**Hand-over note: lockable drawer cabinet for parts cases**

The customer supplies electricians and service fitters. They carry small parts in flat cases, which now lie loose in vans and on benches. They want a small lockable cabinet with five drawers, one case in each. Expected sales are 2,000 cabinets a year.

**The cases (fixed)**
- Up to 340 mm wide, 230 mm deep and 50 mm high, and up to 18.5 kg each.
- Handle and clasps are on a long side, within the middle 270 mm and from 22 mm above the underside upwards. They must be free to use while the case lies in its drawer.

**Use**
- With the other drawers shut, a case must lift straight up out of an open one, with at least 40 mm free behind it for fingers.
- One hand opens a drawer, often gloved. Releasing it takes 20 N at most. It holds itself shut again when pushed home.
- A shut drawer withstands a 150 N pull, locked or not.
- One key locks all five. It must not be possible to lock up with a drawer left open.

**Room and weight**
- The racking bay takes 460 mm width, 480 mm height and 300 mm depth, everything included, with the drawers shut.
- The van aisle is narrow: nothing may reach more than 350 mm ahead of the cabinet body when it is opened.
- One person fits it, so 17 kg at most when empty.

**Fixing and surroundings**
- It is always fixed, to a wall, van racking or a bench, with the fitters' 6 mm pan-head screws.
- Workshop and van: dust, knocks, wet gloves. It need not be sealed, but it must not rust in normal use.

**Cost**
- Factory cost should stay under 110 euros, complete with lock and two keys.

The designer's answer:

**What the brief loads**

I design for 18.5 kg (181 N) a drawer and a 150 N pull on a shut front. Take one loaded drawer right out. Its load then hangs 176 mm ahead of the cabinet: 181 N × 0.176 m = 32 N·m, against about 143 N × 0.128 m = 18 N·m from the empty cabinet. It would tip, so the fixings are structural.

**Five levels in the bay**

The bay is 300 mm deep, so a 340 mm case must lie with its long side across. Two columns would need 680 mm of width. That leaves one stack of five.

Slides could go under or beside the cases. Underneath, each level needs 30 mm of upright slide, 50 mm of case and 1.5 mm of ledge. Five take 407.5 mm, and with 36 mm front rails at top and bottom the height limit leaves 408 mm, which is no clearance. Beside the case, a slide takes 13.3 mm a side. I choose that, with a pitch of 72 mm. The housing is 416 mm wide and 434 mm high.

**Frames instead of trays**

The case has its own floor. Closing the 316 × 196 mm opening of each drawer with 1 mm steel would add 0.49 kg, or 2.4 kg for five, and use up the whole weight allowance. Each drawer is therefore an open frame of four 1.5 mm S355 angles behind a 2.5 mm S355 front plate. The case rests on the side ledges.

The front is 27 mm high in the middle and 53 mm at the ears. The low part clears handle and clasps; the ears hide the slide openings, and the left one carries the catch.

**How far the drawer comes out**

A 246 mm slide with a stroke equal to its length would leave only 4 mm between the case and the catch button of the drawer above. I buy an over-travel slide with 290 mm of stroke, which leaves 48 mm. Its pair rating of 25 kg covers 18.5 kg of case and 0.9 kg of frame.

The coated side space is 13.3 − 2 × 0.08 = 13.1 mm. The slide accepts 12.7 to 13.2 mm, and its mounting tongue gives another 0.5 mm.

**A thin housing with uprights**

Walls, back and front stiles are one folded sheet of 1 mm DC01. All the housing sheet weighs about 5.7 kg; at 1.5 mm the cabinet would reach 17.5 kg, over the limit. So the strength goes where the load is. Four 1.5 mm hat-section carriers stand on the floor's flange and hold the slides. Top and bottom are flanged pans whose front rails are tied to the walls by tabs.

Each stile is notched so that the slides can pass, and the catch holds behind the notch edge. A 150 N pull at a 12 mm lever, spread over the notch's 32 mm height, gives 340 MPa in 1 mm sheet, too much for DC01. A 1.5 mm S235 keeper behind the stile sees 150 MPa even if it works alone.

**One catch, at the left**

Two catches would load the frame evenly but need both hands. A catch in the middle would stand where the case's handle is. I put one in the left ear.

The price is a twisted frame. A pull at mid-front can bend the left corner with 150 N × 172 mm = 26 N·m. The plate's 27 mm waist alone would see about 920 MPa. The front angle, with its 20 mm ledge, would see about 165 MPa even without the plate.

The thumb pushes a PA6-GF30 button 4 mm to the right. Behind it a die-cast zinc hook leaves the stile, which it overlaps by 2.5 mm. The spring gives about 3.2 N at rest and 5.7 N at full travel (0.63 N/mm × 5 and 9 mm). A 20° ramp lets the hook snap in on closing. The hook's claw stands 0.3 mm from the plate and the button 0.7 mm, so a pull goes through metal and not through the button's screw.

**One key for five drawers**

A single door would have to cover the slide openings too, 390 mm in all, and would swing beyond the aisle limit. Two leaves would fit, but add two movements before every drawer. I lock the frames themselves.

A bought cylinder turns half a turn. Its eccentric pin lifts a 3 mm S235 bar by 2 × 5 = 10 mm, and five teeth rise in front of the right-hand slides. They cover the inner rails by 5 mm. If a frame is out, its rails lie over the tooth and the key stops. The pin rests at dead centre both ways, so the bar cannot turn it back.

**Processes at 2,000 cabinets a year**

Housing parts, at 2,000 to 8,000 a year, are laser cut and press-braked; this needs no dies, only bend reliefs and flanges wide enough to spot weld. Frame parts reach 10,000 to 20,000, which pays for blanking dies. One die serves both hands of side rail, and one angle cropped from coil is both front and rear rail. Button and hook are moulded and die-cast, with draft and no side cores.

Housing and frames are powder coated after welding, against rust. Sliding fits and rivet holes therefore have room for 0.08 mm of powder on each face. The lock bar is zinc plated.

Slides, lock, rivets and screws are bought.

**Order of assembly**

1. Prime the laps, weld the bottom, keepers, bar guide and carriers into the shell, then the top; coat the housing.
2. Fit the cylinder and nut, hang the bar on the pin, swing it into its guide and put in its two screws.
3. Rivet the outer slide rails to the carriers.
4. Prime the laps of the frames, weld and coat them; fit hook, spring, button and screw; hook in and rivet the inner rails.
5. Run the frames in from the bottom up.

**Check against the brief**

- Case size, 340 × 230 × 50 mm: met. There is 341.6 mm between rivet heads and slide tabs, 233 mm front to back, and at least 13 mm above.
- Handle and clasps: met. The front ends 19.5 mm above the case's underside, over about 300 mm; they start at 22 mm, within 270 mm.
- Room behind a lifted case: met, 48 mm of the 40 mm needed.
- Bay: met, 416 × 434 × 267 mm including the buttons, in 460 × 480 × 300 mm.
- Aisle: met, 301 mm of 350 mm.
- Empty weight: to be checked again once the slides are chosen for leaning, which may add 2.4 kg at most. With the present ones it is about 14.6 kg (housing sheet 5.7, uprights and lock bar 2.0, frames 4.3, slides 2.6).
- One key, and no locking with a drawer open: met by the geometry.
- 18.5 kg a drawer: to be tested. The slides are rated for it; the frame has the least margin at the side rail's rear relief.
- 150 N pull: to be tested. The front corner and the left keeper have the least margin.
- 20 N release: to be tested. I estimate 6 to 8 N, and 17 N when dry and pushed off centre.
- One-handed opening with gloves, and self-latching: to be tested.
- 6 mm screws: met, with two keyholes and two plain holes in the back, or four holes in the floor.
- Rust: missed by the catch spring, otherwise to be tested. Powder does not reach inside the welded laps, so these get weld-through zinc primer before welding, kept clear of the MIG seams. The catch spring is only blackened steel so far; it must become stainless, and its force be worked out again.
- Cost: not costed. Before release, prices for the bought parts and a costing of the made ones must be set against the 110 euros. The shared rails, the identical carriers and the housing without dies serve it.

Weak spots: nothing stops all five drawers being pulled out together, which makes 160 N·m about the front edge on a bench and 390 N·m at a wall (905 N × 0.432 m), so the wall or bench must be fit for it. At a wall, with the empty cabinet's 18 N·m and about 15 N·m more because its frames and slides are out, the two keyhole screws 0.422 m above the lower edge are each pulled with (390 + 18 + 15) N·m / (2 × 0.422 m) = 501 N. On a bench, the two rear floor screws, 0.228 m behind the front edge, each take 160 N·m / (2 × 0.228 m) = 351 N. Before release the keyholes and the 1 mm floor must be tested with these pulls, and the fitting instructions state them and the 160 N·m for a bench. The slides are not rated for someone leaning on an open drawer, so this need is missed. It could come down with its case, so before release the load of leaning must be set, and slides with a stated margin for it must be chosen and tested on an open, loaded frame; they may cost weight and width, and higher ones need new side rails. The model still has the present slides and side rails. I accept that a square-cornered 340 mm case pushed hard left and forward can touch the hook after about 3.2 mm of its 4 mm travel; the catch releases at 2.5 mm.

design.py (build123d, millimetres) builds the pieces and their assembly, and ends with product, the parts list, where each made piece names the folder of its shop programs.

FILE: design.py
"""Lockable steel tower with five pull-out frames for assortment cases."""

from build123d import *


# Housing
WIDTH, HEIGHT, DEPTH = 416, 434, 256
SIDE = WIDTH / 2
SHEET = 1
STILE = 33
RAIL = 36  # height of the top and bottom front rails
RAIL_RETURN = 16
RAIL_TAB = 20  # folded back at each end of a front rail, and spot welded to the wall
PAN_FLANGE = RAIL  # spot-weld lap of top and bottom; the carriers stand on its edge
SEAM = 0.4  # between stile and front rail
RELIEF = 1.2  # slit at the end of a bend
NOTCH_X = SIDE - 13  # outer edge of the notches; the catches hook behind it
NOTCH_LOW, NOTCH_HIGH = 8, 40  # above a frame's lower edge, like all heights of a frame
NOTCH_FLARE, NOTCH_BREAK, NOTCH_R = 10, 3, 1

# Levels, from the top down
LEVELS, PITCH, LOWEST = 5, 72, 39.5
RATING, PULL = 181, 150  # newtons: the case on each frame, and a hand's pull on one that is latched or locked
LEVEL_Z = [LOWEST + PITCH * n for n in reversed(range(LEVELS))]

# Fixing, for 6 mm pan-head screws: the tower hangs on two keyholes, and two more screws, driven straight in between the frames, keep it there
FIXING_HOLE = 7
KEYHOLE_D, KEYHOLE_PITCH, KEYHOLE_Z = 13, 384, HEIGHT - 12  # through the back and the top's flange
WALL_PITCH, WALL_Z = 288, 161
BENCH_PITCH = (320, 200)  # in the bottom, for bolting to a bench

# Front plate
FRONT_W, FRONT_T = 396, 2.5
EAR_H, EAR_W, WAIST_H = 53, 20, 27
FRONT_R = 4
FRONT_GAP = 4  # to the stiles, when shut

# Frame: four angles, lapped and welded at the corners; the case rests on the side rails' ledges
FRAME_T = 1.5
FRAME_BEND = 1.5 * FRAME_T
FRAME_X = SIDE - STILE - 1
CASE_DEPTH, CASE_PLAY = 230, 3  # it takes a case of 340 x 230 x 50
FRAME_DEPTH = CASE_DEPTH + CASE_PLAY + 2 * FRAME_T
LEDGE_Z, LEDGE_W, CROSS_LEDGE_W = 6, 16, 20
CORNER_GAP = 1  # between the webs at a corner, so that the jig sets the width
WEB_H = 46
BEND_CLEAR = FRAME_T + FRAME_BEND + 1  # an edge beside a bend stands back so far from the outer face
LIP_W, LIP_Z, LIP_FROM, LIP_TO = 7, 41.5, 10, 49  # over the slide; behind it the web steps up
LIP_RELIEF = 2 * FRAME_T  # slit between lip and step
FRAME_R, PUNCH_R = 2, 0.75  # free corners, and inside corners of the blank

# Ball slide: three rails, over-travel, 30 x 12.7 x 246
SLIDE_L, SLIDE_T = 246, 1
SLIDE_DEEP = 13.3  # between two coats of powder; the slide takes a side space of 12.7 to 13.2, and its mounting tongue 0.5 more
SLIDE_SLOT = 7  # its rear fixing hole is a slot
OUTER_H, MIDDLE_H, INNER_H = 30, 24, 18
OUTER_LIP, MIDDLE_WEB, MIDDLE_LIP, INNER_LIP, TURNED = 10.9, 3.4, 11.3, 5.2, 1.5  # from the outer rail's back
BALL, BALL_Z, BALL_ROW = 2.7, 7.6, 85
MIDDLE_STAGE, INNER_STAGE = 130, 160  # travel of the middle rail, and of the inner rail in it
SLIDE_Y, SLIDE_Z = 6.3, 24  # the lock bar passes in front of it
SLIDE_X = FRAME_X + SLIDE_DEEP
STOP_AT, STOP_D = 16, 7  # the middle rail's embossed stop
LATCH_AT, LATCH_L, LATCH_H, LATCH_T, LATCH_PIVOT = 133, 32, 11, 3, 4  # the black lever that frees the inner rail
FRAME_RIVET = 107  # behind the slide's front end
TONGUE_L, TONGUE_H, TONGUE_SLIT = 22, 9, 0.5
BAYONET_PITCH, BAYONET_H, BAYONET_HOOK, BAYONET_PLAY = 128, 8, 3, 0.4
BAYONET_THROAT = FRAME_T + 0.7  # room for two coats of powder and the tongue's give
BAYONETS = [FRAME_RIVET + s * BAYONET_PITCH / 2 for s in (-1, 1)]
RIVET_D, RIVET_HOLE, RIVET_HEAD, RIVET_CROWN, RIVET_BULB, RIVET_TAIL = 4, 4.1, 8.4, 1.7, 5.8, 5.6  # ISO 15979 blind rivet
NOSE_HOLE = 12  # in the middle rail, for the rivet tool's slim nosepiece
RIVET_GRIP = SLIDE_T + FRAME_T
COATED_HOLE = RIVET_HOLE + 0.2  # with room for the powder

# Keepers: an angle behind each stile, notched like it. The left one holds the catches, the right one backs the lock bar
KEEPER_LEG, KEEPER_X = 22, SIDE - 23  # along the wall, and its inner edge

# Slide carriers: hat sections; the front ones butt against the keepers
CARRIER_T, CARRIER_CROWN, CARRIER_FOOT, CARRIER_PITCH = 1.5, 22, 15, 176
CARRIER_Y = [SHEET + KEEPER_LEG + CARRIER_FOOT + CARRIER_CROWN / 2 + y for y in (0, CARRIER_PITCH)]
CARRIER_DEEP = SIDE - SHEET - SLIDE_X
CARRIER_Z = LEVEL_Z[LEVELS // 2] + SLIDE_Z
CARRIER_L = 2 * (CARRIER_Z - PAN_FLANGE)

# Catch: sizes from the left end of its slot, on the centre line of slot and button
CATCH_X, CATCH_Z = -SIDE + 15, 40.5
CATCH_TRAVEL, CATCH_PLAY = 4, 0.3  # the play is on each side, with room for the powder
BUTTON_GAP = CATCH_PLAY + 0.4  # to the front plate: the hook's claw bears first, and the screw stays unloaded
DRAFT, CAST_DRAFT = 1, 1.5
WINDOW_DRAFT = 3  # the die's halves shut on each other behind the claw
BUTTON_TAIL, BUTTON_SHOULDER, BUTTON_TIP = -3.5, 11, 23
BUTTON_H, BUTTON_T, BUTTON_HOLLOW = 21, 4, 4
BUTTON_RIM, BUTTON_DISH = 2, 0.4
BUTTON_CORE = 2  # the back is hollow above and below the stem
STEM_LEAD = 0.4  # leads the stem into the slot
RUNNER_L, RUNNER_H, RUNNER_R = 15, 8.2, 1  # the guide in the slot: its upper cheek is the button's, its lower one the hook's
SLOT_L, SLOT_H = RUNNER_L + CATCH_TRAVEL, RUNNER_H + 2 * CATCH_PLAY
CHANNEL_H, STEM_L, SEAT_T = 3.2, 6, 1.5  # between the cheeks lie the screw's boss, the spring's seat and the spring
SPRING_D, SPRING_WIRE, SPRING_COILS, SPRING_FREE = 2.8, 0.35, 16, 16.5
SPRING_FITTED = SLOT_L - STEM_L - SEAT_T
HOOK_T, HOOK_TOP, HOOK_FOOT = 2.7, 6.5, -10
HOOK_GAP = FRONT_GAP - CATCH_PLAY - HOOK_T  # to the stile, when shut
HOOK_SPAN = FRONT_T + 2 * CATCH_PLAY  # from the hook's plate to its claw
CLAW_X, CLAW_L, CLAW_T, CLAW_LOW = 3, 8, 2.2, -6.3  # hangs over the slot's lower edge, and takes the pull on a latched frame
FINGER_T, FINGER_H, FINGER_L, FINGER_PLAY = 2.5, 8, 16, 0.5
BARB, BARB_LAND, BARB_PLAY, RAMP = 3, 0.8, 1.5, 20
FINGER_X = -NOTCH_X + FINGER_PLAY - CATCH_X
FINGER_Z = HOOK_FOOT + FINGER_H / 2
SHOULDER = HOOK_GAP + SHEET + CARRIER_T + BARB_PLAY  # from the hook's back to its barb
SCREW_D, SCREW_L, SCREW_HEAD, SCREW_HEAD_H = 2.2, 6, 4.2, 1.8  # only holds the button on
SCREW_PILOT, SCREW_CLEAR = 1.8, 2.4  # for a 2.2 thread-forming screw
SCREW_AT = Vector(STEM_L / 2, (RUNNER_H - CHANNEL_H) / 4)

# Central lock: cylinder M16 x 1 with flats, square face and drive pin; the key is out
LOCK_X, LOCK_Z = SIDE - 17, HEIGHT - 17
LOCK_FACE, LOCK_FACE_T, LOCK_FACE_R = 22, 3, 3
LOCK_D, LOCK_FLAT, LOCK_L, LOCK_PLAY = 16, 13.5, 20, 0.4
PLUG_D, KEYWAY_W, KEYWAY_H = 11, 2.3, 6.8
NUT_AF, NUT_T = 19, 2.5
DISC_T, PIN_D, PIN_L, THROW = 2, 4, 6, 5

# Lock bar, between the right keeper and the guide. The key lifts its teeth in front of the right slides;
# the rails of a frame that is out at all lie over their tooth, so the tower locks only with every frame shut
BAR_T, BAR_PLAY = 3, 0.3
BAR_Y = SHEET + CARRIER_T + BAR_PLAY
GUIDE_X, GUIDE_Y = SIDE - SHEET - CARRIER_T, BAR_Y + BAR_T + BAR_PLAY
GUIDE_W, GUIDE_LEG = 17.5, 15
BAR_OUT, BAR_SPINE, BAR_IN = GUIDE_X - CARRIER_T, SIDE - 21, FRAME_X + 2
TOOTH_H, TOOTH_TOP = 12, SLIDE_Z - MIDDLE_H / 2 - 2  # unlocked
BEVEL_H, BEVEL_T = 2, 1.2  # pushes home a frame that stands out by the play of its catch
CRANK_Z = HEIGHT - RAIL - 2 * THROW - 1.5  # where the bar steps back to the drive pin
HEAD_Y = LOCK_L + DISC_T + 1
PRONG = 5
PEG_D, PEG_L, PEG_HEAD, PEG_HEAD_H, PEG_SLOT = 3, 6, 5.7, 1.65, 3.6  # two ISO 7380 screws in the bar run in the guide's slots
PEG_X, PEG_Z = SIDE - 16.5, [LEVEL_Z[n] + SLIDE_Z - THROW for n in (0, -1)]

MIDDLE_OUT = [0, 0, 0, MIDDLE_STAGE, 0]
FRAME_OUT = [0, 0, 110, INNER_STAGE, 0]

LOW = (Align.CENTER, Align.CENTER, Align.MIN)
HIGH = (Align.CENTER, Align.CENTER, Align.MAX)


def bent(t, *points, r=None):
    """Section of sheet with square bends of inside radius r, or t. The points follow one face; the metal lies to their left."""
    r = r or t
    near = [Vector(p) for p in points]
    left = [(b - a).normalized().rotate(Axis.Z, 90) * t for a, b in zip(near, near[1:])]
    far = [p + a + b for p, a, b in zip(near, [Vector(), *left], [*left, Vector()])]
    with BuildSketch() as section:
        Polygon(*near, *reversed(far), align=None)
        for p, q, a, b in zip(near[1:], far[1:], left, left[1:]):
            outside, inside = (p, q) if a.cross(b).Z > 0 else (q, p)
            fillet(section.vertices().sort_by_distance(outside)[0], r + t)
            fillet(section.vertices().sort_by_distance(inside)[0], r)
    return section.sketch


def keyholes():
    """Drawn upright, with the hanging screws on y = 0."""
    with BuildSketch() as holes:
        with GridLocations(KEYHOLE_PITCH, 0, 2, 1):
            with Locations((0, -KEYHOLE_D / 2)):
                SlotCenterToCenter(KEYHOLE_D, FIXING_HOLE, rotation=90)
            with Locations((0, -KEYHOLE_D)):
                Circle(KEYHOLE_D / 2)
    return holes.sketch


def make_shell():
    """Both side walls with their stiles, and the back, folded from one sheet."""
    stile_h = HEIGHT - 2 * (RAIL + SEAM)
    edge, root = SIDE - STILE, 2 * SHEET + RELIEF / 2
    with BuildSketch() as notch:
        Polygon((edge, NOTCH_LOW - NOTCH_BREAK), (edge + NOTCH_BREAK, NOTCH_LOW), (NOTCH_X, NOTCH_LOW), (NOTCH_X, NOTCH_HIGH),
                (edge + NOTCH_FLARE, NOTCH_HIGH), (edge, NOTCH_HIGH + NOTCH_FLARE), align=None)
        fillet(notch.vertices().group_by(Axis.X)[-1], NOTCH_R)
    with BuildPart() as shell:
        with BuildSketch():
            add(bent(SHEET, (SIDE, 0), (SIDE, DEPTH), (-SIDE, DEPTH), (-SIDE, 0)))
        extrude(amount=HEIGHT)
        fillet(shell.edges().filter_by(Axis.X).group_by(Axis.Y)[0], 2 * SHEET)
        with Locations((0, 0, HEIGHT / 2)):
            Box(WIDTH, 2 * root, stile_h + 2 * RELIEF, mode=Mode.SUBTRACT)
        with BuildSketch(Plane.XY.offset(RAIL + SEAM)):
            add(bent(SHEET, (edge, 0), (SIDE, 0), (SIDE, root)))
            mirror(about=Plane.YZ)
        extrude(amount=stile_h)
        with BuildSketch(Plane.XZ):
            with Locations(*[(0, z) for z in LEVEL_Z]):
                add(notch.sketch)
            mirror(about=Plane.YZ)
        extrude(amount=-SHEET, mode=Mode.SUBTRACT)
        with BuildSketch(Plane.XZ.offset(-DEPTH)):
            with Locations((0, KEYHOLE_Z)):
                add(keyholes())
            with Locations((0, WALL_Z)), GridLocations(WALL_PITCH, 0, 2, 1):
                Circle(FIXING_HOLE / 2)
        extrude(amount=SHEET, mode=Mode.SUBTRACT)
    return shell.part


def pan():
    """Lies between the walls. Its front flange is the front rail, which a tab ties to the wall at each end."""
    half, back = SIDE - SHEET, DEPTH - SHEET
    corner = 2 * SHEET + RELIEF / 2
    start = RAIL_TAB + 2 * RELIEF
    with BuildPart() as tray:
        with BuildSketch(Plane.YZ):
            add(bent(SHEET, (RAIL_RETURN, RAIL), (0, RAIL), (0, 0), (back, 0), (back, PAN_FLANGE)))
        extrude(amount=half - corner, both=True)
        with BuildSketch(Plane.XY.offset(corner)):
            add(bent(SHEET, (-half, RAIL_TAB), (-half, 0), (half, 0), (half, RAIL_TAB)))
        extrude(amount=RAIL - 2 * corner)
        with BuildSketch(Plane.XZ.offset(-start)):
            add(bent(SHEET, (-half, PAN_FLANGE), (-half, 0), (half, 0), (half, PAN_FLANGE)))
        extrude(amount=start + corner - back)
        with Locations((0, corner, 0)):
            Box(2 * half, start - RELIEF - corner, SHEET, align=(Align.CENTER, Align.MIN, Align.MIN))
    return tray.part


def make_bottom():
    with BuildPart() as bottom:
        add(pan())
        with Locations((0, DEPTH / 2, SHEET)), GridLocations(*BENCH_PITCH, 2, 2):
            Hole(FIXING_HOLE / 2)
    return bottom.part


def make_top():
    """The same pan, to be turned over, with the hole for the cylinder and the keyholes."""
    with BuildPart() as top:
        add(pan())
        with BuildSketch(Plane.XZ):
            with Locations((-LOCK_X, HEIGHT - LOCK_Z)):
                Circle((LOCK_D + LOCK_PLAY) / 2)
                Rectangle(LOCK_FLAT + LOCK_PLAY, 2 * LOCK_D, mode=Mode.INTERSECT)
        extrude(amount=-SHEET, mode=Mode.SUBTRACT)
        with BuildSketch(Plane.XZ.offset(SHEET - DEPTH)):
            with Locations((0, HEIGHT - KEYHOLE_Z)):
                add(keyholes(), rotation=180)
        extrude(amount=SHEET, mode=Mode.SUBTRACT)
    return top.part


def make_carrier():
    """Upright for one end of five slides; the crown's face lies on x = 0."""
    crown, wall = CARRIER_CROWN / 2, CARRIER_DEEP - CARRIER_T
    with BuildPart() as carrier:
        with BuildSketch():
            add(bent(CARRIER_T, (wall, crown + CARRIER_FOOT), (wall, crown), (0, crown), (0, -crown), (wall, -crown), (wall, -crown - CARRIER_FOOT)))
        extrude(amount=CARRIER_L / 2, both=True)
        with BuildSketch(Plane.YZ):
            with GridLocations(0, PITCH, 1, LEVELS):
                Circle(COATED_HOLE / 2)
        extrude(amount=CARRIER_T, mode=Mode.SUBTRACT)
    return carrier.part


def make_keeper():
    """Its outer corner lies on the z axis."""
    wall = SIDE - SHEET
    with BuildPart() as keeper:
        with BuildSketch():
            add(bent(CARRIER_T, (KEEPER_X - wall, 0), (0, 0), (0, KEEPER_LEG)))
        extrude(amount=CARRIER_L / 2, both=True)
        with BuildSketch(Plane.XZ):
            with Locations((KEEPER_X - wall, 0)), GridLocations(0, PITCH, 1, LEVELS):
                RectangleRounded(2 * (NOTCH_X - KEEPER_X), NOTCH_HIGH - NOTCH_LOW, NOTCH_R)
        extrude(amount=-CARRIER_T, mode=Mode.SUBTRACT)
    return keeper.part


def make_bar_guide():
    """Angle on the right keeper's leg, behind the lock bar."""
    with BuildPart() as guide:
        with BuildSketch():
            add(bent(CARRIER_T, (-GUIDE_W, 0), (0, 0), (0, GUIDE_LEG)))
        extrude(amount=CARRIER_L / 2, both=True)
        with BuildSketch(Plane.XZ):
            with Locations(*[(PEG_X - GUIDE_X, z + THROW - CARRIER_Z) for z in PEG_Z]):
                SlotCenterToCenter(2 * THROW + 4, PEG_SLOT, rotation=90)
        extrude(amount=-CARRIER_T, mode=Mode.SUBTRACT)
    return guide.part


def make_lock_bar():
    """A comb with a tooth for each frame. Its forked head rides on the drive pin."""
    foot, pin_z = LEVEL_Z[-1] + TOOTH_TOP - TOOTH_H, LOCK_Z - THROW
    slot, back = PIN_D + BAR_PLAY, BAR_Y + BAR_T
    with BuildPart() as bar:
        with BuildSketch(Plane.YZ.offset(BAR_IN)):
            add(bent(BAR_T, (HEAD_Y, pin_z + slot / 2 + PRONG), (HEAD_Y, CRANK_Z), (BAR_Y, CRANK_Z), (BAR_Y, foot)))
        extrude(amount=BAR_OUT - BAR_IN)
        with BuildSketch(Plane.XZ):
            with Locations(*[(BAR_IN, z + TOOTH_TOP + (PITCH - TOOTH_H) / 2) for z in LEVEL_Z]):
                RectangleRounded(2 * (BAR_SPINE - BAR_IN), PITCH - TOOTH_H, BAR_T / 2)
            with Locations((BAR_OUT, pin_z)):
                SlotCenterToCenter(2 * (BAR_OUT - LOCK_X + 1), slot)
            with Locations(*[(PEG_X, z) for z in PEG_Z]):
                Circle(PEG_D / 2)
        extrude(amount=-HEAD_Y - BAR_T, mode=Mode.SUBTRACT)
        corners = bar.edges().filter_by(Axis.Y).filter_by(lambda e: abs(e.length - BAR_T) < 0.01).group_by(Axis.X)
        fillet(corners[0] + corners[-1], 1)
        with BuildSketch(Plane.YZ.offset(BAR_IN)):
            with Locations(*[(back, z + TOOTH_TOP) for z in LEVEL_Z]):
                Polygon((0, 0), (-BEVEL_T, 0), (0, -BEVEL_H), align=None)
        extrude(amount=BAR_SPINE - BAR_T / 2 - BAR_IN, mode=Mode.SUBTRACT)
    return bar.part


def make_peg_screw():
    with BuildPart() as screw:
        Cylinder(PEG_HEAD / 2, PEG_HEAD_H, align=LOW)
        fillet(screw.edges().group_by(Axis.Z)[-1], PEG_HEAD_H - 0.25)
        Cylinder(PEG_D / 2, PEG_L, align=HIGH)
    return screw.part


def make_front_plate():
    """Its back lies on y = 0. The slot guides and stops the catch, and seats its spring."""
    half, slope = FRONT_W / 2, EAR_H - WAIST_H
    ear = [(half, 0), (half, EAR_H), (half - EAR_W, EAR_H), (half - EAR_W - slope, WAIST_H)]
    with BuildPart() as plate:
        with BuildSketch(Plane.XZ) as outline:
            Polygon(*ear, *[(-x, z) for x, z in reversed(ear)], align=None)
            fillet(outline.vertices(), FRONT_R)
            with Locations((CATCH_X + SLOT_L / 2, CATCH_Z)):
                RectangleRounded(SLOT_L, SLOT_H, RUNNER_R, mode=Mode.SUBTRACT)
        extrude(amount=FRONT_T)
    return plate.part


def make_right_rail():
    """Its front end lies on y = 0, and the web is cut back there to clear the catch."""
    inner, step = FRAME_X - FRAME_T, LIP_TO + LIP_RELIEF
    low, shelf = LEDGE_Z + BEND_CLEAR, LIP_Z - BEND_CLEAR
    slide_front = FRONT_GAP + SLIDE_Y
    tight_corners = [(inner, BEND_CLEAR, low), (inner, FRAME_DEPTH - BEND_CLEAR, low), (inner, LIP_FROM, WAIST_H), (inner, LIP_TO, shelf),
                     (inner, step, shelf), (inner, step, WEB_H), (inner + LIP_W, LIP_FROM, LIP_Z), (inner + LIP_W, LIP_TO, LIP_Z)]
    with BuildPart() as rail:
        with BuildSketch(Plane.XZ.offset(-BEND_CLEAR)):  # ledge
            add(bent(FRAME_T, (FRAME_X - LEDGE_W, LEDGE_Z), (FRAME_X, LEDGE_Z), (FRAME_X, low), r=FRAME_BEND))
        extrude(amount=2 * BEND_CLEAR - FRAME_DEPTH)
        with BuildSketch(Plane.YZ.offset(inner)):  # web
            Polygon((0, low), (FRAME_DEPTH, low), (FRAME_DEPTH, WEB_H), (step, WEB_H), (step, shelf), (LIP_FROM, shelf),
                    (LIP_FROM, WAIST_H), (0, WAIST_H), align=None)
        extrude(amount=FRAME_T)
        with BuildSketch(Plane.XZ.offset(-LIP_FROM)):  # lip
            add(bent(FRAME_T, (inner + LIP_W, LIP_Z), (inner, LIP_Z), (inner, shelf), r=FRAME_BEND))
        extrude(amount=LIP_FROM - LIP_TO)
        for corners, radius in ([(inner, FRAME_DEPTH, WEB_H)], FRAME_R), (tight_corners, PUNCH_R):
            across = rail.edges().filter_by(lambda e: abs(e.length - FRAME_T) < 0.01)
            fillet([across.sort_by_distance(corner)[0] for corner in corners], radius)
        with BuildSketch(Plane.YZ.offset(inner)):
            with Locations((slide_front + FRAME_RIVET, SLIDE_Z)):
                Circle(COATED_HOLE / 2)
            with Locations(*[(slide_front + y - BAYONET_HOOK / 2, SLIDE_Z) for y in BAYONETS]):
                RectangleRounded(BAYONET_HOOK + 3 * SLIDE_T, BAYONET_H + BAYONET_PLAY, PUNCH_R)
        extrude(amount=FRAME_T, mode=Mode.SUBTRACT)
    return rail.part


def make_left_rail():
    return mirror(make_right_rail(), Plane.YZ)


def make_front_rail():
    """Its web's outer face lies on y = 0. It stiffens the front plate from behind; turned round, the same angle is the rear rail."""
    under = LEDGE_Z - FRAME_T  # its ledge laps under those of the side rails
    with BuildPart() as rail:
        with BuildSketch(Plane.YZ):
            add(bent(FRAME_T, (0, WAIST_H), (0, under), (CROSS_LEDGE_W, under), r=FRAME_BEND))
        extrude(amount=FRAME_X - FRAME_T - CORNER_GAP, both=True)
    return rail.part


def arrow(inset):
    """The button's outline, drawn in by inset: a hollow tail for the thumb, and a point."""
    half = BUTTON_H / 2
    with BuildSketch() as outline:
        with BuildLine():
            Line((BUTTON_TAIL, -half), (BUTTON_SHOULDER, -half))
            RadiusArc((BUTTON_SHOULDER, -half), (BUTTON_TIP, 0), -BUTTON_H)
            RadiusArc((BUTTON_TIP, 0), (BUTTON_SHOULDER, half), -BUTTON_H)
            Line((BUTTON_SHOULDER, half), (BUTTON_TAIL, half))
            ThreePointArc((BUTTON_TAIL, half), (BUTTON_TAIL + BUTTON_HOLLOW, 0), (BUTTON_TAIL, -half))
        make_face()
        if inset:
            offset(amount=-inset, kind=Kind.INTERSECTION)
        tail, shoulders, point = outline.vertices().group_by(Axis.X)
        fillet(shoulders, BUTTON_H / 3 - inset)
        fillet(tail + point, 0.8)
    return outline.sketch


def runner(keep):
    """What slides in the slot, above (TOP) or below (BOTTOM) the floor of the spring's channel."""
    with BuildSketch() as outline:
        RectangleRounded(RUNNER_L, RUNNER_H, RUNNER_R, align=(Align.MIN, Align.CENTER))
        split(bisect_by=Plane((0, -CHANNEL_H / 2, 0), z_dir=(0, 1, 0)), keep=keep)
    return outline.sketch

def make_catch_button():
    """Its back lies on z = 0. The stem fills the slot above the hook, which then cannot lift off."""
    stem = BUTTON_GAP + FRONT_T + CATCH_PLAY
    pilot = SCREW_L - (HOOK_T - SCREW_HEAD_H) + 0.6
    with BuildPart() as button:
        with BuildSketch():
            add(arrow(0))
        extrude(amount=BUTTON_T, taper=DRAFT)
        fillet(button.edges().group_by(Axis.Z)[-1], 0.5)
        with BuildSketch(Plane.XY.offset(BUTTON_T)):
            add(arrow(BUTTON_RIM))
        extrude(amount=-BUTTON_DISH, taper=5 * DRAFT, mode=Mode.SUBTRACT)
        with BuildSketch() as pockets:
            add(arrow(BUTTON_RIM))
            with Locations((0, SCREW_AT.Y + 0.2)):
                Rectangle(2 * BUTTON_TIP, (RUNNER_H + CHANNEL_H) / 2 + 0.4, mode=Mode.SUBTRACT)
            fillet(pockets.vertices().filter_by(lambda v: abs(v.Y) < SLOT_H / 2 + 0.5), 0.4)
        extrude(amount=BUTTON_CORE, taper=DRAFT, mode=Mode.SUBTRACT)
        with BuildSketch():
            add(runner(Keep.TOP))
            with Locations((STEM_L, 0)):
                Rectangle(RUNNER_L, CHANNEL_H, align=(Align.MIN, Align.CENTER), mode=Mode.SUBTRACT)
        extrude(amount=-stem, taper=DRAFT / 2)
        chamfer(button.edges().group_by(Axis.Z)[0], STEM_LEAD)
        with Locations(SCREW_AT - (0, 0, stem)):
            Cone(SCREW_PILOT / 2, SCREW_PILOT / 2 - 0.05, pilot, align=LOW, mode=Mode.SUBTRACT)
    return button.part


def claw_window():
    """The opening in the hook's plate through which the die forms the back of the claw."""
    top = 0.2 - RUNNER_H / 2
    with BuildPart() as window:
        with BuildSketch(Plane.XY.offset(HOOK_T + HOOK_SPAN)):
            with Locations((CLAW_X + CLAW_L / 2, top)):
                Rectangle(CLAW_L + 0.6, top - CLAW_LOW + 0.3, align=(Align.CENTER, Align.MAX))
        extrude(amount=-HOOK_T - HOOK_SPAN, taper=-WINDOW_DRAFT)
    return window.part


def make_catch_hook():
    """Its back lies on z = 0. Plate and claw straddle the front plate; the finger reaches through the notch and behind the keeper."""
    tip = Vector(FINGER_X - BARB, -SHOULDER - BARB_LAND)
    throat = Vector(FINGER_X, 0) + Vector(0, -SHOULDER).rotate(Axis.Z, -CAST_DRAFT)
    ramp = Vector(0, -FINGER_L).rotate(Axis.Z, RAMP)
    with BuildPart() as hook:
        with BuildSketch() as plate:
            Polygon((FINGER_X, HOOK_FOOT), (RUNNER_L, HOOK_FOOT), (SLOT_L, -SPRING_D), (SLOT_L, SPRING_D), (RUNNER_L, HOOK_TOP), (FINGER_X, HOOK_TOP), align=None)
            fillet(plate.vertices().filter_by(lambda v: v.X > 0), 2)
        extrude(amount=HOOK_T, taper=CAST_DRAFT)
        with BuildSketch(Plane.XY.offset(HOOK_T)):  # lower cheek and spring seat
            add(runner(Keep.BOTTOM))
            with Locations((STEM_L, -CHANNEL_H / 2)):
                Rectangle(SEAT_T, SPRING_D, align=Align.MIN)
        extrude(amount=FRONT_T + CATCH_PLAY, taper=CAST_DRAFT)
        with BuildSketch(Plane.XY.offset(HOOK_T)):  # claw
            with Locations((CLAW_X, CLAW_LOW)):
                Rectangle(CLAW_L, -CHANNEL_H / 2 - CLAW_LOW, align=Align.MIN)
        extrude(amount=HOOK_SPAN + CLAW_T, taper=CAST_DRAFT)
        add(claw_window(), mode=Mode.SUBTRACT)
        with BuildSketch():  # finger
            with Locations((FINGER_X + FINGER_T, FINGER_Z)):
                Rectangle(FINGER_T + BARB + 1, FINGER_H, align=(Align.MAX, Align.CENTER))
        extrude(amount=-FINGER_L, taper=CAST_DRAFT)
        with BuildSketch(Plane.XZ):
            Polygon((FINGER_X, 0), (tip.X - 1, 0), (tip.X - 1, tip.Y + ramp.Y), tip + ramp, tip, (tip.X, throat.Y), throat, align=None)
        extrude(amount=-HOOK_FOOT, mode=Mode.SUBTRACT)
        fillet(hook.edges().filter_by(Axis.Y).sort_by_distance((FINGER_X + FINGER_T, FINGER_Z, 0))[0], 0.6)
        with Locations(SCREW_AT):
            Cone(SCREW_HEAD / 2 + 0.35, SCREW_HEAD / 2 + 0.2, SCREW_HEAD_H, align=LOW, mode=Mode.SUBTRACT)
            Cone(SCREW_CLEAR / 2 + 0.3, SCREW_CLEAR / 2, HOOK_T, align=LOW, mode=Mode.SUBTRACT)
    return hook.part


def make_catch_spring():
    with BuildPart() as spring:
        Cylinder(SPRING_D / 2, SPRING_FITTED, align=LOW)
        Hole(SPRING_D / 2 - SPRING_WIRE)
    return spring.part


def make_catch_screw():
    with BuildPart() as screw:
        Cylinder(SCREW_HEAD / 2, SCREW_HEAD_H, align=LOW)
        fillet(screw.edges().group_by(Axis.Z)[-1], SCREW_HEAD_H / 2)
        Cylinder(SCREW_D / 2, SCREW_L, align=HIGH)
        chamfer(screw.edges().group_by(Axis.Z)[0], SCREW_D / 3)
    return screw.part


def channel(height, web, lip, turned, length):
    """One rail of a slide: its front end at x = 0, its height along y, its web at z = web."""
    inward = SLIDE_T if web < lip else -SLIDE_T
    with BuildPart() as rail:
        with BuildSketch(Plane.YZ):
            with Locations((0, (web + lip) / 2)):
                Rectangle(height, abs(lip - web))
                Rectangle(height - 2 * SLIDE_T, abs(lip - web) - 2 * SLIDE_T, mode=Mode.SUBTRACT)
            with Locations((0, (web + lip) / 2 + inward)):
                Rectangle(height - 2 * SLIDE_T - 2 * turned, abs(lip - web), mode=Mode.SUBTRACT)
        extrude(amount=-length)
        fillet(rail.edges().filter_by(Axis.X).group_by(Axis.Z)[0 if web < lip else -1], SLIDE_T)
    return rail.part


def balls(outer, inner, start, length, play=0):
    with BuildPart() as rows:
        with BuildSketch(Plane.YZ.offset(-start)):
            with Locations((0, BALL_Z)), GridLocations((outer + inner) / 2 - SLIDE_T, 0, 2, 1):
                Circle(BALL / 2 + play)
        extrude(amount=-length)
    return rows.part


def make_outer_rail():
    with BuildPart() as rail:
        add(channel(OUTER_H, 0, OUTER_LIP, TURNED, SLIDE_L))
        add(balls(OUTER_H, MIDDLE_H, 0, SLIDE_L, 0.05), mode=Mode.SUBTRACT)
        with Locations((SLIDE_T / 2 - SLIDE_L, 0, 0)):
            Box(SLIDE_T, OUTER_H / 3, SLIDE_DEEP - 0.5, align=LOW)  # rear stop
        with BuildSketch():
            with Locations((SLIDE_Y - CARRIER_Y[0], 0)):
                Circle(RIVET_HOLE / 2)
            with Locations((SLIDE_Y - CARRIER_Y[1], 0)):
                SlotOverall(SLIDE_SLOT, RIVET_HOLE)
        extrude(amount=SLIDE_T, mode=Mode.SUBTRACT)
    return rail.part


def make_middle_rail():
    """Shut, it lies between the inner rail's front tab and the outer rail's rear stop."""
    with BuildPart() as rail:
        with Locations((-SLIDE_T, 0, 0)):
            add(channel(MIDDLE_H, MIDDLE_WEB, MIDDLE_LIP, TURNED, SLIDE_L - 2 * SLIDE_T))
        with Locations(*[(SLIDE_Y - y, 0, 0) for y in CARRIER_Y]):
            Hole(NOSE_HOLE / 2)
        with Locations((-STOP_AT, 0, MIDDLE_WEB)):
            Cone(STOP_D / 2 - SLIDE_T, STOP_D / 2, SLIDE_T, align=HIGH)
        add(balls(OUTER_H, MIDDLE_H, SLIDE_L - SLIDE_T - BALL_ROW, BALL_ROW))
        add(balls(MIDDLE_H, INNER_H, SLIDE_T, BALL_ROW))
    return rail.part


def make_inner_rail():
    """Two bayonet tabs hook into the frame, and a rivet locks them. It sits in a tongue, which bends to take up a wide side space."""
    with BuildPart() as rail:
        add(channel(INNER_H, SLIDE_DEEP, INNER_LIP, 0, SLIDE_L - SLIDE_T))
        add(balls(MIDDLE_H, INNER_H, 0, SLIDE_L, 0.05), mode=Mode.SUBTRACT)
        with Locations((-SLIDE_T / 2, 0, SLIDE_DEEP)):
            Box(SLIDE_T, OUTER_H / 3, SLIDE_DEEP - MIDDLE_WEB, align=HIGH)  # pushes the middle rail home
        with BuildSketch(Plane.XY.offset(SLIDE_DEEP)):
            with Locations((TONGUE_H / 2 - FRAME_RIVET - TONGUE_L, 0)):
                Rectangle(TONGUE_L + TONGUE_SLIT, TONGUE_H + 2 * TONGUE_SLIT, align=(Align.MIN, Align.CENTER))
                Rectangle(TONGUE_L, TONGUE_H, align=(Align.MIN, Align.CENTER), mode=Mode.SUBTRACT)
            with Locations((-FRAME_RIVET, 0)):
                Circle(RIVET_HOLE / 2)
        extrude(amount=-SLIDE_T, mode=Mode.SUBTRACT)
        with Locations(*[(-y, 0, SLIDE_DEEP) for y in BAYONETS]):
            Box(SLIDE_T, BAYONET_H, BAYONET_THROAT + SLIDE_T, align=LOW)
        with Locations(*[(-y - BAYONET_HOOK / 2, 0, SLIDE_DEEP + BAYONET_THROAT) for y in BAYONETS]):
            Box(SLIDE_T + BAYONET_HOOK, BAYONET_H, SLIDE_T, align=LOW)
    return rail.part


def make_slide_latch():
    """Lies in the inner rail, on its pivot rivet."""
    web = SLIDE_DEEP - SLIDE_T
    with BuildPart() as latch:
        with BuildSketch(Plane.XY.offset(web)):
            with Locations((-LATCH_AT - LATCH_L / 2, 0)):
                RectangleRounded(LATCH_L, LATCH_H, 1)
        extrude(amount=-LATCH_T)
        with Locations((-LATCH_AT - LATCH_H / 2, 0, web - LATCH_T)):
            Cylinder(LATCH_PIVOT / 2, SLIDE_T, align=HIGH)
    return latch.part


def make_rivet():
    """As set, with the stump of its mandrel."""
    r, back = RIVET_D / 2, -RIVET_GRIP
    with BuildPart() as rivet:
        with BuildSketch(Plane.XZ):
            with BuildLine():
                Polyline((RIVET_HEAD / 2, 0.6), (RIVET_HEAD / 2, 0), (r, 0), (r, back), (RIVET_BULB / 2, back), (RIVET_BULB / 2, back - r), (r, back - RIVET_TAIL),
                         (0, back - RIVET_TAIL), (0, 0.5), (0.6 * r, 0.5), (0.6 * r, RIVET_CROWN))
                RadiusArc((0.6 * r, RIVET_CROWN), (RIVET_HEAD / 2, 0.6), RIVET_HEAD)
            make_face()
        revolve(axis=Axis.Z)
    return rivet.part


def make_lock_barrel():
    with BuildPart() as barrel:
        Cylinder(LOCK_D / 2, LOCK_L, align=HIGH)
        Box(LOCK_FLAT, LOCK_D, LOCK_L, align=HIGH, mode=Mode.INTERSECT)
        with BuildSketch():
            RectangleRounded(LOCK_FACE, LOCK_FACE, LOCK_FACE_R)
        extrude(amount=LOCK_FACE_T)
        chamfer(barrel.edges().group_by(Axis.Z)[-1], LOCK_FACE_T / 2)
        Cylinder(LOCK_D / 2, LOCK_FACE_T + 1, align=LOW)
        chamfer(barrel.edges().group_by(Axis.Z)[-1], 0.8)
        Hole(PLUG_D / 2 + 0.05)
    return barrel.part


def make_lock_plug():
    """Unlocked: the drive pin stands at bottom dead centre."""
    with BuildPart() as plug:
        with Locations((0, 0, LOCK_FACE_T + 1)):
            Cylinder(PLUG_D / 2, LOCK_FACE_T + 1 + LOCK_L + 0.2, align=HIGH)
            Box(KEYWAY_W, KEYWAY_H, LOCK_L, align=HIGH, mode=Mode.SUBTRACT)
        with Locations((0, 0, -LOCK_L - 0.2)):
            Cylinder(LOCK_FLAT / 2 - 0.25, DISC_T, align=HIGH)
        with Locations((0, -THROW, -LOCK_L - 0.2)):
            Cylinder(PIN_D / 2, DISC_T + PIN_L, align=HIGH)
    return plug.part


def make_lock_nut():
    with BuildPart() as nut:
        with BuildSketch(Plane.XY.offset(-SHEET)):
            RegularPolygon(NUT_AF / 2, 6, major_radius=False)
            Circle(LOCK_D / 2, mode=Mode.SUBTRACT)
        extrude(amount=-NUT_T)
    return nut.part


def slide_at(side, y, z):
    """A rail of the left (-1) or right (+1) slide, y out from shut."""
    return Plane((side * SLIDE_X, SLIDE_Y - y, z + SLIDE_Z), x_dir=(0, -1, 0), z_dir=(-side, 0, 0)).location


if __name__ == "__main__":
    shell, bottom, top, carrier, keeper = make_shell(), make_bottom(), make_top(), make_carrier(), make_keeper()
    guide, bar, peg = make_bar_guide(), make_lock_bar(), make_peg_screw()
    plate, left_rail, right_rail, cross_rail = make_front_plate(), make_left_rail(), make_right_rail(), make_front_rail()
    button, hook, spring, screw = make_catch_button(), make_catch_hook(), make_catch_spring(), make_catch_screw()
    outer, middle, inner, latch, rivet = make_outer_rail(), make_middle_rail(), make_inner_rail(), make_slide_latch(), make_rivet()
    barrel, plug, nut = make_lock_barrel(), make_lock_plug(), make_lock_nut()

    SIDES = (-1, 1)
    out = [m + f for m, f in zip(MIDDLE_OUT, FRAME_OUT)]
    frames = [Pos(0, -FRONT_GAP - y, z) for y, z in zip(out, LEVEL_Z)]
    catches = [frame * Pos(CATCH_X, 0, CATCH_Z) * Rot(X=90) for frame in frames]
    outers = [slide_at(s, 0, z) for z in LEVEL_Z for s in SIDES]
    middles = [slide_at(s, y, z) for y, z in zip(MIDDLE_OUT, LEVEL_Z) for s in SIDES]
    inners = [slide_at(s, y, z) for y, z in zip(out, LEVEL_Z) for s in SIDES]
    lock = Pos(LOCK_X, 0, LOCK_Z) * Rot(X=90)
    hook_back = -CATCH_PLAY - HOOK_T

    assembly = Compound(children=[
        Location() * shell,  # Shell-1
        Location() * bottom,  # Bottom-1
        Pos(Z=HEIGHT) * Rot(Y=180) * top,  # Top-1
        *[Pos(s * SLIDE_X, y, CARRIER_Z) * Rot(Y=90 - 90 * s) * carrier for s in SIDES for y in CARRIER_Y],  # Carrier
        *[Pos(s * (SIDE - SHEET), SHEET, CARRIER_Z) * Rot(Y=90 - 90 * s) * keeper for s in SIDES],  # Keeper
        Pos(GUIDE_X, GUIDE_Y, CARRIER_Z) * guide,  # Bar guide-1
        Location() * bar,  # Lock bar-1
        *[Pos(PEG_X, BAR_Y, z) * Rot(X=90) * peg for z in PEG_Z],  # Peg screw
        lock * barrel,  # Lock barrel-1
        lock * plug,  # Lock plug-1
        lock * nut,  # Lock nut-1
        *[place * plate for place in frames],  # Front plate
        *[place * left_rail for place in frames],  # Left rail
        *[place * right_rail for place in frames],  # Right rail
        *[place * cross_rail for place in frames],  # Front rail
        *[place * Pos(Y=FRAME_DEPTH) * Rot(Z=180) * cross_rail for place in frames],  # Rear rail
        *[place * Pos(Z=FRONT_T + BUTTON_GAP) * button for place in catches],  # Catch button
        *[place * Pos(Z=hook_back) * hook for place in catches],  # Catch hook
        *[place * Pos(STEM_L + SEAT_T, 0, FRONT_T / 2) * Rot(Y=90) * spring for place in catches],  # Catch spring
        *[place * Pos(SCREW_AT + (0, 0, hook_back + SCREW_HEAD_H)) * Rot(X=180) * screw for place in catches],  # Catch screw
        *[place * outer for place in outers],  # Outer rail
        *[place * middle for place in middles],  # Middle rail
        *[place * inner for place in inners],  # Inner rail
        *[place * latch for place in inners],  # Slide latch
        *[place * Pos(-FRAME_RIVET, 0, SLIDE_DEEP + FRAME_T) * rivet for place in inners],  # Rivet
        *[place * Pos(SLIDE_Y - y, 0, SLIDE_T) * rivet for place in outers for y in CARRIER_Y],  # Rivet
    ])

    GREY, BLACK = "#a9b6c2 paint", "#2a3038 paint"
    SLIDE = {"bought": "ball-bearing drawer slide 30 x 246, over-travel 290, lever disconnect, hold-in detent, bayonet tabs, 25 kg",
             "material": "zinc steel", "finish": "zinc steel"}
    LOCK = {"bought": "central lock cylinder M16 x 20, square face, drive pin, half a turn, 2 keys", "material": "zinc die-cast", "finish": "chrome"}
    STEEL = "structural steel S355"
    bodies, joints, loops, stops, springs, frame_steps = {"housing": ["Shell-1"], "plug": ["Lock plug-1"], "bar": ["Lock bar-1", "Peg screw-1", "Peg screw-2"]}, [], [], [], [], []
    carriers, keepers = [f"Carrier-{n}" for n in range(1, 5)], ["Keeper-1", "Keeper-2"]
    joins = [[piece, "Shell-1", "weld"] for piece in (*carriers, *keepers)]  # spot welds
    joins += [[piece, "Shell-1", "weld"] for piece in ("Bottom-1", "Top-1")]  # spot welds in flanges and tabs, and a MIG tack behind each end of the stiles
    joins += [["Bar guide-1", "Keeper-2", "weld"]]  # spot welds
    for n, place, middle_out, frame_out in zip(range(1, LEVELS + 1), catches, MIDDLE_OUT, FRAME_OUT):
        left, right = 2 * n - 1, 2 * n
        at, released = slide_at(-1, 0, LEVEL_Z[n - 1]).position, {f"catch {n}": CATCH_TRAVEL}
        seat = place.position + (STEM_L + SEAT_T, -FRONT_T / 2, 0)
        bodies[f"left middle {n}"], bodies[f"right middle {n}"] = [f"Middle rail-{left}"], [f"Middle rail-{right}"]
        welded = [f"{piece}-{n}" for piece in ("Left rail", "Right rail", "Front rail", "Rear rail", "Front plate")]
        bodies[f"frame {n}"] = [*welded, f"Catch spring-{n}", *[f"{piece}-{k}" for piece in ("Inner rail", "Slide latch", "Rivet") for k in (left, right)]]
        bodies[f"catch {n}"] = [f"Catch {piece}-{n}" for piece in ("button", "hook", "screw")]
        joins += [[cross, side, "weld"] for cross in welded[2:4] for side in welded[:2]]  # MIG fillets along two edges of each lap
        joins += [[f"Front plate-{n}", side, "weld"] for side in welded[:2]]  # MIG fillets, outside the webs
        joins += [[f"Front plate-{n}", f"Front rail-{n}", "weld"]]  # ten spot welds
        joints += [
            {"name": f"left stage {n}", "type": "slide", "on": "housing", "moves": f"left middle {n}", "at": at, "axis": [0, -1, 0],
             "range": [-middle_out, MIDDLE_STAGE - middle_out], "after": released},
            {"name": f"pull {n}", "type": "slide", "on": f"left middle {n}", "moves": f"frame {n}", "at": at, "axis": [0, -1, 0],
             "range": [-frame_out, INNER_STAGE - frame_out], "after": released, "holds_by": [f"Catch hook-{n}", "Keeper-1"]},  # held only when shut
            {"name": f"right stage {n}", "type": "slide", "on": "housing", "moves": f"right middle {n}", "at": at + (2 * SLIDE_X, 0, 0), "axis": [0, -1, 0],
             "range": [-middle_out, MIDDLE_STAGE - middle_out], "after": {**released, f"pull {n}": INNER_STAGE - frame_out}},
            {"name": f"catch {n}", "type": "slide", "on": f"frame {n}", "moves": f"catch {n}", "at": seat, "axis": [1, 0, 0], "range": [0, CATCH_TRAVEL]}]
        loops += [{"between": [f"right middle {n}", f"frame {n}"], "type": "slot", "at": (inners[right - 1] * Pos(20 - SLIDE_L, 0, BALL_Z)).position,
                   "axis": [1, 0, 0], "along": [0, 1, 0]}]
        stops += [{"joint": f"catch {n}", "at": end, "between": [f"Catch button-{n}", f"Front plate-{n}"]} for end in (0, CATCH_TRAVEL)]
        springs += [{"copy": f"Catch spring-{n}", "from": [f"catch {n}", seat], "to": [f"frame {n}", seat + (SPRING_FITTED, 0, 0)]}]
        frame_steps = [
            {"group": f"frame {n}", "steps": [
                {"put": [f"Front rail-{n}"]},
                {"put": [f"Front plate-{n}"], "from": [0, -1, 0], "travel": 20},
                {"put": [f"Left rail-{n}", f"Right rail-{n}"], "from": [0, 1, 0], "travel": 40},
                {"put": [f"Rear rail-{n}"], "from": [0, 1, 0], "travel": 40},  # the frame is welded in a jig, and then coated
                {"put": [f"Catch hook-{n}"], "path": [[0, 0, -CLAW_LOW - RUNNER_H / 2], [0, HOOK_SPAN + CLAW_T + 0.5, 0], [0, 0, 30]]},  # hung over the slot's lower edge
                {"put": [f"Catch spring-{n}"], "from": [0, -1, 0], "travel": 15},
                {"put": [f"Catch button-{n}"], "from": [0, -1, 0], "travel": 15},
                {"put": [f"Catch screw-{n}"], "from": [0, 1, 0], "travel": 30},
                *[step for k, s in zip((left, right), SIDES) for step in (
                    {"put": [f"Inner rail-{k}", f"Slide latch-{k}"], "path": [[0, -BAYONET_HOOK, 0], [s * 6, 0, 0], [0, 0, -40]]},
                    {"put": [f"Rivet-{k}"], "from": [-s, 0, 0], "travel": 20})]]},
            {"put": [f"@frame {n}"], "from": [0, -1, 0], "travel": 300},
            *frame_steps]
    shut = {"pull 3": -FRAME_OUT[2], "left stage 4": -MIDDLE_STAGE, "right stage 4": -MIDDLE_STAGE, "pull 4": -INNER_STAGE}

    product = {
        "name": "Steel tower with five pull-out frames",
        "yearly": 2000,

        "pieces": {
            "Shell": {"folder": "shell", "material": "steel DC01", "finish": GREY},
            "Bottom": {"folder": "bottom", "material": "steel DC01", "finish": GREY},
            "Top": {"folder": "top", "material": "steel DC01", "finish": GREY},
            "Carrier": {"folder": "carrier", "material": "steel DC01", "finish": GREY},
            "Keeper": {"folder": "keeper", "material": "mild steel S235", "finish": GREY},
            "Bar guide": {"folder": "bar_guide", "material": "steel DC01", "finish": GREY},
            "Lock bar": {"folder": "lock_bar", "material": "mild steel S235", "finish": "zinc steel"},
            "Peg screw": {"bought": f"ISO7380 M{PEG_D}x{PEG_L}", "finish": "zinc steel"},
            "Front plate": {"folder": "front_plate", "material": STEEL, "finish": BLACK},
            "Left rail": {"folder": "left_rail", "material": STEEL, "finish": BLACK},
            "Right rail": {"folder": "right_rail", "material": STEEL, "finish": BLACK},
            "Front rail": {"folder": "front_rail", "material": STEEL, "finish": BLACK},
            "Rear rail": {"folder": "front_rail", "material": STEEL, "finish": BLACK},
            "Catch button": {"folder": "catch_button", "material": "PA6-GF30", "finish": "#f2763f plastic"},
            "Catch hook": {"folder": "catch_hook", "material": "zinc", "finish": "zinc"},
            "Catch spring": {"folder": "catch_spring", "material": "spring steel", "finish": "blackened steel"},
            "Catch screw": {"bought": f"TAPPING {SCREW_D}x{SCREW_L}"},
            "Outer rail": {**SLIDE, "grams": 100},
            "Middle rail": {**SLIDE, "grams": 95},
            "Inner rail": {**SLIDE, "grams": 60},
            "Slide latch": {**SLIDE, "material": "acetal (POM)", "finish": "black plastic", "grams": 1.5},
            "Rivet": {"bought": "steel blind rivet 4 x 8, dome, zinc steel, grip 2.5 to 4.5", "material": "mild steel", "finish": "zinc steel", "grams": 1.3, "set": True},
            "Lock barrel": {**LOCK, "grams": 16, "threads": [{"male": True, "d": LOCK_D, "pitch": 1, "from": [0, 0, 0], "to": [0, 0, -LOCK_L]}]},
            "Lock plug": {**LOCK, "finish": "nickel", "grams": 13},
            "Lock nut": {**LOCK, "material": "zinc steel", "finish": "zinc steel", "grams": 2,
                         "threads": [{"male": False, "d": LOCK_D, "pitch": 1, "from": [0, 0, -SHEET], "to": [0, 0, -SHEET - NUT_T]}]}},
        "bodies": bodies,
        "joins": joins,
        "joints": [
            *joints,
            {"name": "key", "type": "hinge", "on": "housing", "moves": "plug", "at": lock.position, "axis": [0, -1, 0], "range": [0, 180], "after": shut,
             "holds_by": ["Lock plug-1", "Lock barrel-1"]},
            {"name": "bar", "type": "slide", "on": "housing", "moves": "bar", "at": [BAR_SPINE, BAR_Y, CARRIER_Z], "axis": [0, 0, 1], "range": [0, 2 * THROW], "after": shut}],
        "loops": [{"between": ["bar", "plug"], "type": "slot", "at": [LOCK_X, HEAD_Y + BAR_T / 2, LOCK_Z - THROW], "axis": [0, 1, 0], "along": [1, 0, 0]}, *loops],
        "stops": stops,
        "springs": springs,
        "order": [
            {"put": ["Shell-1"]},
            {"put": ["Bottom-1"], "from": [0, 0, -1], "travel": 50},
            {"put": keepers, "from": [0, 0, 1], "travel": HEIGHT},
            {"put": ["Bar guide-1"], "from": [0, 0, 1], "travel": HEIGHT},
            {"put": carriers, "from": [0, 0, 1], "travel": HEIGHT},
            {"put": ["Top-1"], "from": [0, 0, 1], "travel": 50},  # the housing is coated after this weld
            {"put": ["Lock barrel-1", "Lock plug-1"], "from": [0, -1, 0], "travel": 40},
            {"put": ["Lock nut-1"], "path": [[0, 30, 0], [-60, 0, 0], [0, 0, -60], [0, -60, 0]]},
            {"put": ["Lock bar-1"], "turn": {"at": [LOCK_X, 0, LOCK_Z - THROW], "axis": [0, 1, 0], "angle": 30},  # hung aslant on the pin, and swung into its guide
             "path": [[0, PIN_L, 0], [-40, 0, -35], [0, -90, 0]]},
            {"put": ["Peg screw-1", "Peg screw-2"], "from": [0, -1, 0], "travel": 20},  # through the stile's notches
            *[{"put": [f"Outer rail-{k}", f"Middle rail-{k}"], "path": [[30 if k % 2 else -30, 0, 0], [0, -300, 0]]} for k in range(1, 2 * LEVELS + 1)],
            *[{"put": [f"Rivet-{2 * (LEVELS + k) - end}" for end in (0, 1)], "from": [1 if k % 2 else -1, 0, 0], "travel": 30,  # through the middle rail, pushed home
               **({"aside": {f"Middle rail-{k}": [0, y, 0]}} if (y := MIDDLE_OUT[(k - 1) // 2]) else {})} for k in range(1, 2 * LEVELS + 1)],
            *frame_steps],
        "show": [
            {"move": {**shut, "catch 3": CATCH_TRAVEL, "catch 4": CATCH_TRAVEL}, "seconds": 1.5},
            {"move": {"catch 3": 0, "catch 4": 0}, "seconds": 0.2},
            {"move": {"key": 180}, "seconds": 0.8},
            {"move": {"key": 0}, "seconds": 0.8},
            {"move": {"catch 2": CATCH_TRAVEL}, "seconds": 0.5},
            {"move": {"left stage 2": MIDDLE_STAGE, "right stage 2": MIDDLE_STAGE, "pull 2": INNER_STAGE}, "seconds": 1.8},
            {"move": {"catch 2": 0}, "seconds": 0.4}],
        "carries": [{"on": [f"Left rail-{n}", f"Right rail-{n}"], "newtons": RATING} for n in range(1, LEVELS + 1)],
        "spec": {
            "size": [WIDTH, None, HEIGHT],
            "loads": [{"on": "Front plate-1", "newtons": PULL, "way": [0, -1, 0], "at": frames[0].position + (0, 0, WAIST_H / 2)}],
            "work": [{"drive": "key", "by": "finger", "out": "bar", "travel": 2 * THROW}]},
        "stands": False,
        "mounted": ["Shell-1"],  # it stands with its frames shut, but tips with a loaded one out: four screws hold it to a wall or bench
    }
